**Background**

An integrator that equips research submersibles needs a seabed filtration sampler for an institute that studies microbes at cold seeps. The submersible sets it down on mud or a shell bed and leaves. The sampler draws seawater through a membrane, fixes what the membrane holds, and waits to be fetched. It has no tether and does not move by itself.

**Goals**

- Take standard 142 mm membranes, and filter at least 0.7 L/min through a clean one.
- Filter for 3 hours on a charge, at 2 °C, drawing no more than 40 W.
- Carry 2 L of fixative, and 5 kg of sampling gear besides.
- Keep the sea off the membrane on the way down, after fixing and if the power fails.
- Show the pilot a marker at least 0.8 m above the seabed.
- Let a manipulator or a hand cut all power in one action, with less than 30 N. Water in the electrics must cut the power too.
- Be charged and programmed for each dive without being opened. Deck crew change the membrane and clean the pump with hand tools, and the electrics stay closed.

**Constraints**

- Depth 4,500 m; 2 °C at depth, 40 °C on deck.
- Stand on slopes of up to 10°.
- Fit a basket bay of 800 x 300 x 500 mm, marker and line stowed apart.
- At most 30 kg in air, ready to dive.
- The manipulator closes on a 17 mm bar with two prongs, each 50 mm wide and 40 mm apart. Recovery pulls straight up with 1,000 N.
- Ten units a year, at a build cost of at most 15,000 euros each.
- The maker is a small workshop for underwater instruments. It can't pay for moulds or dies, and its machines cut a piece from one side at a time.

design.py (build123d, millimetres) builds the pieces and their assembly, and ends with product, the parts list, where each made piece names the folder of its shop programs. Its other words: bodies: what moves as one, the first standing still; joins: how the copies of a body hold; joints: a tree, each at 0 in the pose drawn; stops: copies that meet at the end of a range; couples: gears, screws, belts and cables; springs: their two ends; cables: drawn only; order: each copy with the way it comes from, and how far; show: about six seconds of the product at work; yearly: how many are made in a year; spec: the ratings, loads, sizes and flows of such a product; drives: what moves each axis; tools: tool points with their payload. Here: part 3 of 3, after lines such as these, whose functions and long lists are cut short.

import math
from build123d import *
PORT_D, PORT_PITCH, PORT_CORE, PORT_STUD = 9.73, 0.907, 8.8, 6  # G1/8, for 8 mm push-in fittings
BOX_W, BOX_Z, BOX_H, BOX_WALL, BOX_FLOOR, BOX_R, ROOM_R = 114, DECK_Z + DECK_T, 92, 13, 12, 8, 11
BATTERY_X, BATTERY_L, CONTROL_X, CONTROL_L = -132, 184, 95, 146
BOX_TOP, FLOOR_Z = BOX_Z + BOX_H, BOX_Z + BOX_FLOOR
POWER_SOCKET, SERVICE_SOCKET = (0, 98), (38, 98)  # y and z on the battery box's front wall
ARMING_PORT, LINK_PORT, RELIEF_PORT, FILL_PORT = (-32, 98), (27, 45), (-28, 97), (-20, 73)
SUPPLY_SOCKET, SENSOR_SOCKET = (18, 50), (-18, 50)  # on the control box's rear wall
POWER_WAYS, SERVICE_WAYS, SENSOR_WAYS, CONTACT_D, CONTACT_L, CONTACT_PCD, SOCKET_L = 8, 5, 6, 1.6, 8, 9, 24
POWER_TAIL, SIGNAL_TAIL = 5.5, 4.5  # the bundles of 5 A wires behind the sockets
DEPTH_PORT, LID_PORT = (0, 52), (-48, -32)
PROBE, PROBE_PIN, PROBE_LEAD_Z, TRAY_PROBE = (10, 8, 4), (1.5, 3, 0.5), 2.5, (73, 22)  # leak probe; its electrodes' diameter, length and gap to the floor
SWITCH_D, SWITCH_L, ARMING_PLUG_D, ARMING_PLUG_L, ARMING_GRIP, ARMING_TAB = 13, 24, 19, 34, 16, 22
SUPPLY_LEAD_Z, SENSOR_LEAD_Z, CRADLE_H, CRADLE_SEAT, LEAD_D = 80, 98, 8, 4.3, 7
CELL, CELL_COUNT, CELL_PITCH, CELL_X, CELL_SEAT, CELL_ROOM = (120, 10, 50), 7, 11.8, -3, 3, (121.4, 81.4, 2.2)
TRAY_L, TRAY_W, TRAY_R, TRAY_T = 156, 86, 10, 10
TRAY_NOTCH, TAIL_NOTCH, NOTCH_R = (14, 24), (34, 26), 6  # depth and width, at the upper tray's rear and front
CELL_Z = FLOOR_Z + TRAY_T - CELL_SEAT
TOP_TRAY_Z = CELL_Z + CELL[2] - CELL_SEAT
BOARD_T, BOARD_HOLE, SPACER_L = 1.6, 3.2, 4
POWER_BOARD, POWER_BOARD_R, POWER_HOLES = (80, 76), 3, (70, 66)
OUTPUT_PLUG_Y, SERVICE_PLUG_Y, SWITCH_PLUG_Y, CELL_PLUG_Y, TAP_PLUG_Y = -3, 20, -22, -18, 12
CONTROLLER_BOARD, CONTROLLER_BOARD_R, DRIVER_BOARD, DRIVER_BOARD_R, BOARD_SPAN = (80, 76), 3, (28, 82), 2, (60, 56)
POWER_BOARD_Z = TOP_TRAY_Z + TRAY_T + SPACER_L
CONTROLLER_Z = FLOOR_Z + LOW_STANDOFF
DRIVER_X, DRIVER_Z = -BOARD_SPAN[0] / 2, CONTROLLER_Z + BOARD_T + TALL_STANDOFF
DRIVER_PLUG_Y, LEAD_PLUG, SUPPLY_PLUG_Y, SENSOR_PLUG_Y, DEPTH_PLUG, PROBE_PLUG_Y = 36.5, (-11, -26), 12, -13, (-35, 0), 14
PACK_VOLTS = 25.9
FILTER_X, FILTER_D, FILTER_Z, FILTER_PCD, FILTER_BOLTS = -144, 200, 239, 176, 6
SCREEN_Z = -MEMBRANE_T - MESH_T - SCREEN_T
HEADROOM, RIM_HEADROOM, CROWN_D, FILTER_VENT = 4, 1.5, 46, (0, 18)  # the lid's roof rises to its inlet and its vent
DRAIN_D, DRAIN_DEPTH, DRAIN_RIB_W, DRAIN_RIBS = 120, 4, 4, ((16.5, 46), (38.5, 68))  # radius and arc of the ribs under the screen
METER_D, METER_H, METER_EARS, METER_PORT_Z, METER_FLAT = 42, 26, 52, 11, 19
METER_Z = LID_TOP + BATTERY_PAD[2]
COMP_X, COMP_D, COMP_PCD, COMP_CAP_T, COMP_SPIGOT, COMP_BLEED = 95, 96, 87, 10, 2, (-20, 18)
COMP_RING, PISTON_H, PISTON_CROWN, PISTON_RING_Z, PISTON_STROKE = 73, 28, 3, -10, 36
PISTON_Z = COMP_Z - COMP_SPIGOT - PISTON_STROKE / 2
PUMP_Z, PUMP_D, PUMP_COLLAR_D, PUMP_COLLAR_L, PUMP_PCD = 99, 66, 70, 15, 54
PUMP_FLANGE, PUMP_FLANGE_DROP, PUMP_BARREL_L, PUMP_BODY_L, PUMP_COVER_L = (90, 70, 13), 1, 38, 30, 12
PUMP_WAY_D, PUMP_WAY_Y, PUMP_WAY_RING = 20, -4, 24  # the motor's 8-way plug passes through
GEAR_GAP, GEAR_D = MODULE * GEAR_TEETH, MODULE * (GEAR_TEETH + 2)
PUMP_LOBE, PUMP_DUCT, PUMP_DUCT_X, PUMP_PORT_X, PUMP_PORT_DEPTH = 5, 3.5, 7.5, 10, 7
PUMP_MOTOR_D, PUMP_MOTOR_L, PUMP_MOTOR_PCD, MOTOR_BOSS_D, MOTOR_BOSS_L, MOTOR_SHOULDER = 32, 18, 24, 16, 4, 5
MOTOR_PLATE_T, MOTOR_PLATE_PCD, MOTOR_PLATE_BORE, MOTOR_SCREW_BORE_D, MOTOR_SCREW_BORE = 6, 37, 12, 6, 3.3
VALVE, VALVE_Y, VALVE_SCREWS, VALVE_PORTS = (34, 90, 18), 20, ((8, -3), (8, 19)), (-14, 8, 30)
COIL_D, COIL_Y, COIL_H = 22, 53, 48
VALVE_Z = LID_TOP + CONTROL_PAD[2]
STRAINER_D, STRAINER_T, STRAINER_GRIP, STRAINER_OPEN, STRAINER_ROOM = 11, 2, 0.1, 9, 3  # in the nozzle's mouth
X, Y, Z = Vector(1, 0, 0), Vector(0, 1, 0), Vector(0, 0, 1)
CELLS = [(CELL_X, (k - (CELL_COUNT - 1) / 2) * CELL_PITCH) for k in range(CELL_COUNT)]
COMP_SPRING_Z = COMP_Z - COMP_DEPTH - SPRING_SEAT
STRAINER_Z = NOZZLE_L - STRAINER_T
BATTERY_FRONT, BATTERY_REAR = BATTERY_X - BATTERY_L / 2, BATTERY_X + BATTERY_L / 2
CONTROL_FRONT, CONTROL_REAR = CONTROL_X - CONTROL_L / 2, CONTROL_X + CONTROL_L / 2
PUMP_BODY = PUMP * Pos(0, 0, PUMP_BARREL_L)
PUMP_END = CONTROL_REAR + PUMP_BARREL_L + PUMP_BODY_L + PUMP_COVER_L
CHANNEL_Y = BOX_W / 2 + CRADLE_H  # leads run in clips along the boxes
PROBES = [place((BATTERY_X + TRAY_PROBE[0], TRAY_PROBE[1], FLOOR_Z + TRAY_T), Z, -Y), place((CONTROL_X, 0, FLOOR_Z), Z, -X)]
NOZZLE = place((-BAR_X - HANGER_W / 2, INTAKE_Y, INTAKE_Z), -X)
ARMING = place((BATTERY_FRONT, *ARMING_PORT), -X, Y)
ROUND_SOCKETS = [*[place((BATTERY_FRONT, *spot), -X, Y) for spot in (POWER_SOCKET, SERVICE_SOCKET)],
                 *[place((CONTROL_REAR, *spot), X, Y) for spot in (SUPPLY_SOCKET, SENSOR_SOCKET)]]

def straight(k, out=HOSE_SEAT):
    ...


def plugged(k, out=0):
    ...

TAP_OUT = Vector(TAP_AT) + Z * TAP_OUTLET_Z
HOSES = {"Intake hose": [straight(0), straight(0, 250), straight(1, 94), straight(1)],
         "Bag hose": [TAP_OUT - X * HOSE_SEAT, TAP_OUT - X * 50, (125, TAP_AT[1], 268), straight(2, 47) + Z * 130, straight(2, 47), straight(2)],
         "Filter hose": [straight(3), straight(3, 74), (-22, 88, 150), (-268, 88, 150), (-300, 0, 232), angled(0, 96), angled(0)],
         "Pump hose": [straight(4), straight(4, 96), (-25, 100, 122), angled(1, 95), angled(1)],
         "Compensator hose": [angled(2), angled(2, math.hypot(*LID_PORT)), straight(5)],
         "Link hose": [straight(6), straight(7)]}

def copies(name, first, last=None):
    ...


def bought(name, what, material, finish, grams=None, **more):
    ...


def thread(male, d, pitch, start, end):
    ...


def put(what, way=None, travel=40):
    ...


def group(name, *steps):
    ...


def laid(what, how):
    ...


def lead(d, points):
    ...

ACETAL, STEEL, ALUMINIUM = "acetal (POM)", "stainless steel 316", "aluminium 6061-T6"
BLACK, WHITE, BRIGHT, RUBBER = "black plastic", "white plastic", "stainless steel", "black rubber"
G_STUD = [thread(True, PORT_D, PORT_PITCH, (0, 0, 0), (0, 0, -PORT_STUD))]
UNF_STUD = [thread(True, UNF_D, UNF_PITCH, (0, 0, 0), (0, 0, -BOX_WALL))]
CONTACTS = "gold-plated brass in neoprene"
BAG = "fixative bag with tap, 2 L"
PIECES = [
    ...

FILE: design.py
    *[bought(name, f"wet-mate bulkhead connector, round, {ways} pins, {gender}, 5 A, 7/16-20, with face O-ring", "titanium", BRIGHT, 28,
             threads=UNF_STUD + [thread(True, 15.5, 1.27, (0, 0, 7), (0, 0, 18))])
      for name, ways, gender in (("Power socket", POWER_WAYS, "female"), ("Service socket", SERVICE_WAYS, "female"),
                                 ("Supply socket", POWER_WAYS, "male"), ("Round socket", SENSOR_WAYS, "female"))],
    *[bought(name, f"wet-mate in-line plug, round, {ways} pins, {gender}, 5 A, moulded on its lead", CONTACTS, RUBBER, 12)
      for name, ways, gender in (("Power plug", POWER_WAYS, "male"), ("Supply plug", POWER_WAYS, "female"), ("Lead plug", SENSOR_WAYS, "male"))],
    bought("Dummy plug", f"wet-mate dummy plug, round, {SERVICE_WAYS} pins, male", CONTACTS, RUBBER, 10),
    bought("Leak probe", "water sensor, two stainless electrodes potted in a nylon block, for an M3 screw, with twin lead", "PA6", BLACK, 0.7),
    bought("Strainer", "rimmed strainer disc for an 11 mm bore, 0.3 mm mesh, press-in", STEEL, BRIGHT, 0.4),
    bought("Locking sleeve", "locking sleeve for a round wet-mate connector", ACETAL, "#e0483c plastic", 8, threads=[thread(False, 15.5, 1.27, (0, 0, 7), (0, 0, 18))]),
    bought("Arming switch", "potted Hall-effect switch for 600 bar, 3 to 32 V, 10 microamperes, open drain, G1/8, with face O-ring", "titanium", BRIGHT, 16, threads=G_STUD),
    bought("Arming plug", "push-on magnet cap for a 13 mm Hall-effect switch, vented, with pull tab", "rubber CR", RUBBER, 12),
    bought("Relief valve", "relief valve G1/8, opens at 70 kPa, with face O-ring", "titanium", BRIGHT, 10, threads=G_STUD),
    bought("Fill coupling", "self-sealing fill coupling G1/8, for oil, with face O-ring", STEEL, BRIGHT, 22, threads=G_STUD),
    # It shuts the outlet against the sea, and against the 2 kPa that the full bag's head gives on deck
    bought("Check valve", "check valve G1/8, opens at 20 kPa, with face O-ring", STEEL, BRIGHT, 22, threads=G_STUD),
    # When the membrane clogs it lets the sea into the pump's inlet, behind the meter
    bought("Suction valve", "vacuum relief valve G1/8, opens inward at 150 kPa, with strainer and face O-ring", STEEL, BRIGHT, 22, threads=G_STUD),
    bought("Depth sensor", "pressure and temperature sensor 600 bar, 3.3 V, I2C, G1/8, with face O-ring", "titanium", BRIGHT, 16, threads=G_STUD),
    bought("Membrane", "filter membrane 142 mm, 0.22 micron", "paper", "white", 1),
    bought("Mesh", "woven drain disc 127 mm, polyester", "PET", WHITE, 2.4),
    bought("Flow meter", "turbine flow meter 0.1 to 2 L/min, 5 V, potted Hall sensor, G1/8", STEEL, BRIGHT, 230,
           threads=[thread(False, PORT_D, PORT_PITCH, (METER_FLAT, 0, METER_PORT_Z), (METER_FLAT - 8, 0, METER_PORT_Z))]),
    bought("Valve", "solenoid valve 3/2, intake port normally closed, G1/8, 24 V, 4 W, continuous duty, potted coil, for seawater", STEEL, BRIGHT, 480,
           threads=[thread(False, PORT_D, PORT_PITCH, (-VALVE[0] / 2, y, VALVE[2] / 2), (8 - VALVE[0] / 2, y, VALVE[2] / 2)) for y in VALVE_PORTS]),
    bought("Bag", BAG, "TPU", "#1846c8 plastic", 200), bought("Bag tap", BAG, "PP", WHITE, 18),
    bought("Fitting", "push-in fitting G1/8, 8 mm tube, straight, with face O-ring", STEEL, BRIGHT, 18, threads=G_STUD),
    bought("Elbow", "push-in elbow G1/8, 8 mm tube, swivelling, with face O-ring", STEEL, BRIGHT, 28, threads=G_STUD),
    *[bought(name, "polyurethane tube 8 x 5", "TPU", "#26364c plastic" if name == "Bag hose" else "clear", flexible=True) for name in HOSES]]

HOSE_ENDS = {"Intake hose": ("Fitting-1", "Fitting-2"), "Bag hose": ("Bag tap-1", "Fitting-3"), "Filter hose": ("Fitting-4", "Elbow-1"),
             "Pump hose": ("Fitting-5", "Elbow-2"), "Compensator hose": ("Elbow-3", "Fitting-6"), "Link hose": ("Fitting-7", "Fitting-8")}
bodies = {"frame": [], "pump pinion": ["Pump pinion-1", "Pump motor shaft-1"], "pump gear": ["Pump gear-1"],
          "piston": ["Piston-1", "Piston ring-1"], "arming plug": ["Arming plug-1"]}

joints = [{"name": "pump", "type": "hinge", "on": "frame", "moves": "pump pinion", "at": PUMP_BODY.position, "axis": X},
          {"name": "pump gear", "type": "hinge", "on": "frame", "moves": "pump gear", "at": PUMP_BODY.position - Z * GEAR_GAP, "axis": X},
          {"name": "compensator", "type": "slide", "on": "frame", "moves": "piston", "at": [COMP_X, 0, PISTON_Z], "axis": Z,
           "range": [-PISTON_STROKE / 2, PISTON_STROKE / 2], "holds_by": "load"},
          {"name": "arming", "type": "slide", "on": "frame", "moves": "arming plug", "at": ARMING.position, "axis": -X,
           "range": [0, ARMING_GRIP + 4], "comes_out": True, "holds_by": ["Arming plug-1", "Arming switch-1"]}]
stops = [{"joint": "compensator", "at": -PISTON_STROKE / 2, "between": ["Piston-1", "Compensator barrel-1"]},
         {"joint": "compensator", "at": PISTON_STROKE / 2, "between": ["Piston-1", "Compensator cap-1"]},
         {"joint": "arming", "at": 0, "between": ["Arming plug-1", "Arming switch-1"]}]
couples = [{"follows": "pump gear", "drive": "pump", "ratio": -1, "between": ["Pump gear-1", "Pump pinion-1"]}]
springs = [{"copy": "Compensator spring-1", "from": ["frame", [COMP_X, 0, COMP_SPRING_Z]], "to": ["piston", [COMP_X, 0, PISTON_Z - PISTON_CROWN]]}]
drives = [{"joint": "pump", "by": ["Pump motor-1", "Pump motor shaft-1"], "rated": 0.04, "peak": 0.04, "speed": 18000}]  # peak: at the driver's limit of 1.1 A
joins = [["Handle post-1", "Handle foot-1", "weld"], ["Handle post-1", "Crossbar-1", "weld"],  # TIG, all round
         ["Rope-1", "Handle post-1", "tie"], ["Rope-1", "Marker-1", "tie"], *[[tie, other, "tie"] for tie in copies("Bag tie", 1, 2) for other in ("Top bar-2", "Bag-1")],
         *[[tie, other, "tie"] for tie, plate in zip(copies("Corner tie", 1, 2), ("Ribbed plate-1", "Side plate-1")) for other in (plate, "Bag-1")],
         ["Pump seal-1", "Pump body-1", "press"], ["Strainer-1", "Intake nozzle-1", "press"],
         ["Hanger pin-1", "Intake hanger-1", "press"], *[[pin, "Filter base-1", "press"] for pin in copies("Filter dowel", 1, 3)],
         *[[f"{name}-1", end, "press"] for name, ends in HOSE_ENDS.items() for end in ends]]  # a collet holds each end and an O-ring seals it

order = [
    put("Deck rail-2"), put("Deck-1", -Y), put([*copies("Lower bar", 1, 2), "Keel bar-1"], -Y, 80), put("Deck rail-1", -Y, 80),
    put(copies("Deck screw", 1, 3), -Y), put(copies("Deck screw", 4, 6), Y),
    group("cells", put(copies("Cell", 1, CELL_COUNT)), put(copies("Cell pad", 1, CELL_COUNT - 1), Z, 60)),
    # The lower tray goes in before the sockets; the upper tray's notches pass their tails
    group("battery", put("Battery box-1"), put("Lower tray-1", Z, 100), put(copies("Tray washer", 1, 2), Z, 100), put(copies("Tray screw", 1, 2), Z, 100),
          put("Leak probe-1", Z, 100), put("Probe screw-1", Z, 100),
          put(["Power socket-1", "Service socket-1"], -X), put(["Arming switch-1", "Fill coupling-1"], -X), put(["Fitting-7", "Relief valve-1"], X),
          put(copies("Cable clip", 1, 3), Y), put(copies("Clip screw", 1, 3), Y), put("Anode-1", -Y), put("Anode screw-1", -Y),
          put("@cells", Z, 100), put("Top pad-1", Z), put(copies("Tray pillar", 1, 4), Z, 100),
          put("Upper tray-1", Z), put(copies("Tie screw", 1, 4), Z, 90), put(copies("Spacer", 1, 4), Z), put("Power board-1", Z), put(copies("Power board screw", 1, 4), Z),
          put("Battery seal-1", Z), put("Battery lid-1", Z), put(copies("Lid screw", 1, 6), Z), put("Bleed screw-1", Z),
          put("Flow meter-1", Z), put(copies("Meter screw", 1, 2), Z), put("Fitting-5", X)),
    group("motor", put("Motor plate-1"), put(["Pump motor-1", "Pump motor shaft-1"], -X), put(copies("Pump motor screw", 1, 3), X)),
    group("pump", put("Pump body-1"), put("Pump seal-1", -X), put(["Gear pin-1", "Cover pin-1"], X), put("Pump pinion-1", X), put("Pump gear-1", X),
          put("@motor", -X), put(copies("Motor plate screw", 1, 2), -X), put("Cover ring-1", X)),
    group("pump barrel", put("Pump barrel-1"), put("Flange ring-1", -X), put("Pump ring-1", X), put("Bleed screw-3", Z)),
    group("control", put("Control box-1"), put(["Supply socket-1", "Round socket-1"], X), put("Depth sensor-1", -X), put("Fitting-8", -X),
          put(copies("Cable clip", 4, 5), Y), put(copies("Clip screw", 4, 5), Y), put("Anode-2", -Y), put("Anode screw-2", -Y),
          put("Leak probe-2", Z, 100), put("Probe screw-2", Z, 100),
          put(copies("Low standoff", 1, 4), Z, 100), put("Controller board-1", Z, 100), put(copies("Tall standoff", 1, 2), Z, 100),
          put("Driver board-1", Z, 70), put(copies("Board screw", 1, 4), Z, 90),
          # The motor's plug goes through the flange and into the driver board while the box is open
          put("@pump barrel", X), put(copies("Flange screw", 1, 4), X), put("@pump", X),
          *[put(copies(name, 1, 4), X, 50) for name in ("Pump washer", "Disc springs", "Pump screw")],
          put("Pump cover-1", X), put(copies("Pump washer", 5, 8), X), put(copies("Disc springs", 5, 8), X), put(copies("Cover screw", 1, 4), X),
          put("Elbow-2", X), put("Check valve-1", X), put("Suction valve-1", X),
          put("Control seal-1", Z), put("Control lid-1", Z), put(copies("Lid screw", 7, 10), Z), put(["Fitting-6", "Bleed screw-2"], Z),
          put("Valve-1", Z), put(copies("Valve screw", 1, 2), Z), put(copies("Fitting", 2, 4), -X, 8)),
    put("@control", Z, 100), put(copies("Box washer", 5, 8), -Z), put(copies("Box screw", 5, 8), -Z), put("Link hose-1", -X),
    {"put": ["@battery"], "path": [[-18, 0, 0], [0, 0, 100]]}, put(copies("Box washer", 1, 4), -Z), put(copies("Box screw", 1, 4), -Z),  # it slides onto the link hose
    *[step for plug, n in (("Power plug-1", 1), ("Dummy plug-1", 2), ("Supply plug-1", 3), ("Lead plug-1", 4)) for step in (
        group(f"plug {n}", put(plug), put(f"Locking sleeve-{n}", ROUND_SOCKETS[n - 1].z_axis.direction, 60)), put(f"@plug {n}", ROUND_SOCKETS[n - 1].z_axis.direction, 30))],
    laid("Pump hose-1", "threaded"),
    put("Side plate-1", Y), put(copies("Limiter", 4, 6), Y), put(copies("Plate screw", 15) + copies("Plate screw", 17, 18), Y),
    put(copies("Top bar", 1, 2), -Y, 20), put(["Handle bridge-1", "Compensator bridge-1"], Z),
    put(copies("Plate screw", 14) + copies("Plate screw", 16) + copies("Plate screw", 19, 22), Y),
    group("intake", put("Intake hanger-1"), put("Hanger pin-1", -Y), put("Intake nozzle-1", -X), put("Strainer-1", -X), put("Fitting-1", X)), put("@intake", -Y),
    put(["Bag-1", "Bag tap-1"], Z, 150), laid("Bag tie-1", "tied"), laid("Bag tie-2", "tied"),
    put("Ribbed plate-1", -Y), put(copies("Limiter", 1, 3), -Y), put(copies("Plate screw", 1, 9), -Y), put("Set screw-1", Z),
    laid("Corner tie-1", "tied"), laid("Corner tie-2", "tied"), put("Data plate-1", -Y), put(copies("Label screw", 1, 4), -Y),
    group("stem", put("Stem-1"), put("Stem ring-1", -Z), put("Stem ring-2", Z)), put("@stem", Z),
    group("filter", put("Filter base-1"), put(copies("Filter insert", 1, FILTER_BOLTS), Z), put(copies("Filter dowel", 1, 3), Z),
          put(copies("Filter bracket", 1, 4), -Z), put(copies("Bracket screw", 1, 4), -Z)),
    put("@filter", Z, 90), put(copies("Plate screw", 10, 13), -Y), put(copies("Plate screw", 23, 26), Y),
    group("filter lid", put("Filter lid-1"), put("Bleed screw-5", Z), put("Elbow-1", Z)), put(["Membrane ring-1", "Filter ring-1"], Z),
    put("Screen-1", Z), put("Mesh-1", Z), put("Membrane-1", Z), put("@filter lid", Z), *[put(copies(name, 1, FILTER_BOLTS), Z) for name in ("Filter washer", "Filter bolt")],
    group("piston", put("Piston-1"), put("Piston ring-1", Z)), group("cap", put("Compensator cap-1"), put("Cap ring-1", -Z), put("Elbow-3", Z), put("Bleed screw-4", Z)),
    put("Compensator barrel-1", Z, 110), put("Compensator spring-1", Z, 110), put("@piston", Z, 90), put("@cap", Z), put(copies("Cap screw", 1, 4), Z),
    group("handle", put("Handle foot-1"), put("Handle post-1", Z), put("Crossbar-1", Z)), put("@handle", Z), put(copies("Foot screw", 1, 4), Z),
    # White mineral oil ISO VG 5 is pumped in at the fill coupling. The sampler is rocked, and each of the oil's bleed screws, the lowest first, is shut when it runs clear.
    # Before a dive, sterile water fills pump, meter and drain up to the screen, and the membrane is laid on it; then, with the valve switched on,
    # it is pushed in at the nozzle until the lid's vent runs clear
    *[laid(f"{name} hose-1", "threaded") for name in ("Intake", "Filter", "Bag", "Compensator")],
    put("Marker-1", Z), laid("Rope-1", "tied"), put("Arming plug-1", -X, 20)]


# Rails. VBAT 25.9 V, 3 A: seven cells in series, fuse and double disconnect on the power board, power lead, controller board.
#   The arming plug's magnet holds the disconnect on, through the arming switch and its lead, so no contact is wetted.
#   Pulling the plug, or seawater on the probe at the bottom of either box, cuts pump, valve and controller, and the intake shuts.
#   The control box's probe reaches the disconnect by a core of its own in the power lead, past the processor.
#   The service socket, under the dummy plug, takes a 1 A charger behind a diode, the middle cell's thermistor and the serial line,
#   which goes on through the power lead. None of its pins is live when the plug is pulled. The power board balances the cells.
#   5 V, 20 mA from the controller's regulator: flow meter. 3.3 V, 10 mA: processor, memory and depth sensor.
#   The driver board makes 5 V, 20 mA for the motor's Hall sensors.
# Pump motor, limited to 1.1 A: driver board, through the pump's flange, with three phases and the Hall lines. No brake.
# Valve, 0.17 A while it filters: the controller's MOSFET, valve lead. Flow meter: the controller's counter input, meter lead.
# Depth sensor: I2C, its own lead inside the control box. A run starts a set time after the depth has settled.
def on_board(x, y, z):
    return Vector(CONTROL_X + x, y, z + BOARD_T + 7)


def tab(k, s):
    return Vector(BATTERY_X + CELL_X + CELL[0] / 2 + 2, CELLS[k][1], CELL_Z + CELL[2] / 2 + s * 10)


def sensor_lead(s, x, z, goal, radius):
    """One of the twin leads from the sensor socket. It leaves the clips at x and ends on the round body about goal."""
    twin, top = Z * (s * LEAD_D / 4), Vector(x, CHANNEL_Y, z)
    along = [plugged(3), plugged(3, 38), Vector(plugged(3, 38).X, CHANNEL_Y, SENSOR_LEAD_Z), Vector(x, CHANNEL_Y, SENSOR_LEAD_Z)]
    return lead(LEAD_D / 2, [*[p + twin for p in along], top, Vector(*goal, z) + (top - Vector(*goal, z)).normalized() * radius])


driver_in, driver_out, lead_socket = on_board(DRIVER_X, -DRIVER_PLUG_Y, DRIVER_Z), on_board(DRIVER_X, DRIVER_PLUG_Y, DRIVER_Z), on_board(*LEAD_PLUG, CONTROLLER_Z)
depth_socket, way_z = on_board(*DEPTH_PLUG, CONTROLLER_Z), PUMP_Z + PUMP_WAY_Y
cables = [lead(LEAD_D, [plugged(0), plugged(0, 24), (plugged(0, 24).X, CHANNEL_Y, SUPPLY_LEAD_Z), (plugged(2, 24).X, CHANNEL_Y, SUPPLY_LEAD_Z), plugged(2, 24), plugged(2)]),
          sensor_lead(1, CONTROL_X + 25, VALVE_Z + VALVE[2] + 33, (CONTROL_X, COIL_Y), COIL_D / 2),
          sensor_lead(-1, FILTER_X + 54, METER_Z + 16, (FILTER_X, 0), METER_D / 2),
          lead(1.5, [(CONTROL_FRONT + PORT_STUD, *DEPTH_PORT), (CONTROL_FRONT + BOX_WALL + 1, *DEPTH_PORT), depth_socket + Vector(-14, 0, 11), depth_socket + Z * 11, depth_socket]),
          lead(3, [driver_in, driver_in + Z * 12, (lead_socket.X, lead_socket.Y, driver_in.Z + 12), lead_socket]),
          # The motor's lead has a bow of slack, so that its plug can be lifted over the rim
          lead(3, [driver_out, (driver_out.X, driver_out.Y, way_z), (CONTROL_X, -25, way_z), (CONTROL_X + 40, 0, way_z),
                   (CONTROL_REAR + PUMP_BARREL_L - MOTOR_PLATE_T - PUMP_MOTOR_L, 0, way_z)])]
for spot, y, d in ((SUPPLY_SOCKET, SUPPLY_PLUG_Y, POWER_TAIL), (SENSOR_SOCKET, SENSOR_PLUG_Y, SIGNAL_TAIL)):
    root, plug = Vector(CONTROL_REAR - BOX_WALL + 0.5, *spot), Vector(CONTROL_X + CONTROLLER_BOARD[0] / 2 - 3, y, CONTROLLER_Z + BOARD_T + 3.5)
    cables += [lead(d, [root, root - X * 5, plug + X * 7, plug])]
tray_probe, floor_probe = [(at * Pos(PROBE[0] / 2, 0, PROBE_LEAD_Z)).position for at in PROBES]
plug = Vector(CONTROL_X - CONTROLLER_BOARD[0] / 2 + 3, PROBE_PLUG_Y, CONTROLLER_Z + BOARD_T + 3.5)
cables += [lead(2, [plug, plug - X * 16, (plug.X - 16, plug.Y, floor_probe.Z), floor_probe - X * 8, floor_probe])]
for k in range(CELL_COUNT - 1):
    s = 1 - 2 * (k % 2)
    cables += [lead(1.5, [tab(k, s), tab(k, s) + X * 5, tab(k + 1, s) + X * 5, tab(k + 1, s)])]
plug_z, notch_x = POWER_BOARD_Z + BOARD_T + 3.5, BATTERY_X + TRAY_L / 2 - TRAY_NOTCH[0] / 2
for k, s, y in ((0, -1, -6), (CELL_COUNT - 1, 1, -3)):
    plug = Vector(BATTERY_X + POWER_BOARD[0] / 2 - 3, CELL_PLUG_Y + y + 4.5, plug_z)
    cables += [lead(1.5, [tab(k, s), tab(k, s) + X * 7, (notch_x, y, TOP_TRAY_Z - 4), (notch_x, y, plug_z), plug + X * 14, plug])]
middle_tab, drop_x = tab(CELL_COUNT // 2, -1), notch_x + 5
# The tap loom, and the lead of the probe on the lower tray, where seawater would gather under the oil
for x, y, ends in ((drop_x, 6, [(drop_x, 6, middle_tab.Z), middle_tab + X * 9, middle_tab]), (tray_probe.X, 10, [(tray_probe.X, 10, tray_probe.Z), tray_probe])):
    plug = Vector(BATTERY_X + POWER_BOARD[0] / 2 - 3, TAP_PLUG_Y + y - 8, plug_z)
    cables += [lead(2, [plug, plug + X * 12, (x - 12, y, plug_z), (x, y, plug_z), *ends])]
for spot, stud, y, d in ((POWER_SOCKET, BOX_WALL, OUTPUT_PLUG_Y, POWER_TAIL), (SERVICE_SOCKET, BOX_WALL, SERVICE_PLUG_Y, SIGNAL_TAIL),
                         (ARMING_PORT, PORT_STUD, SWITCH_PLUG_Y, 2.5)):
    wall, plug = Vector(BATTERY_FRONT + BOX_WALL + 4.5, *spot), Vector(BATTERY_X - POWER_BOARD[0] / 2 + 3, y, plug_z)
    cables += [lead(d, [(BATTERY_FRONT + stud - 0.5, *spot), wall, plug - X * 11, plug])]

product = {
    "name": "Deep-sea seabed filtration sampler",
    "yearly": 10,
    "pieces": {name: entry for piece in PIECES for name, entry in piece.items()},
    "bodies": bodies, "joins": joins, "joints": joints, "stops": stops, "couples": couples, "springs": springs, "drives": drives,
    "tools": [{"on": "Deck-1", "at": [0, 0, BOX_Z], "payload_kg": 5}],  # the deck's rating; filter, pump, valve and bag are this payload
    "cables": cables,
    "order": order,
    "show": [{"move": {"compensator": 15}, "seconds": 1},
             {"move": {"pump": 1440}, "seconds": 2.5, "steady": True},
             {"move": {"pump": 1800}, "seconds": 1},
             {"move": {"compensator": -2}, "seconds": 0.8},
             {"move": {"arming": ARMING_GRIP + 4}, "seconds": 0.7}],
    "spec": {"grams": 25000,
             "volts": PACK_VOLTS, "watts": 40,
             # The valve stands at rest: the intake ends at its seat, and the way to the filter is open from the bag
             "flows": [{"of": "seawater", "bar": 2, "in": (NOZZLE * Pos(0, 0, STRAINER_Z - STRAINER_ROOM)).position, "out": straight(1, -PORT_STUD - 3), "bore": 4},
                       {"of": "fixative in water", "bar": 2, "in": TAP_OUT, "out": [FILTER_X, 0, FILTER_Z + HEADROOM + 1], "bore": 4},
                       {"of": "seawater", "bar": 2, "in": [FILTER_X, 0, FILTER_Z + SCREEN_Z - DRAIN_DEPTH], "out": [PUMP_END - PUMP_PORT_DEPTH - 1, PUMP_PORT_X, PUMP_Z - GEAR_GAP / 2], "bore": 4},
                       {"of": "white mineral oil ISO VG 5", "bar": 0.7, "in": [COMP_X, 0, PISTON_Z + 5], "out": [BATTERY_REAR - BOX_WALL - 5, 0, BOX_TOP - 5], "bore": 4}],
             "loads": [{"on": "Crossbar-1", "newtons": 1000, "way": [0, 0, 1]}]},  # four times its weight, at recovery
}
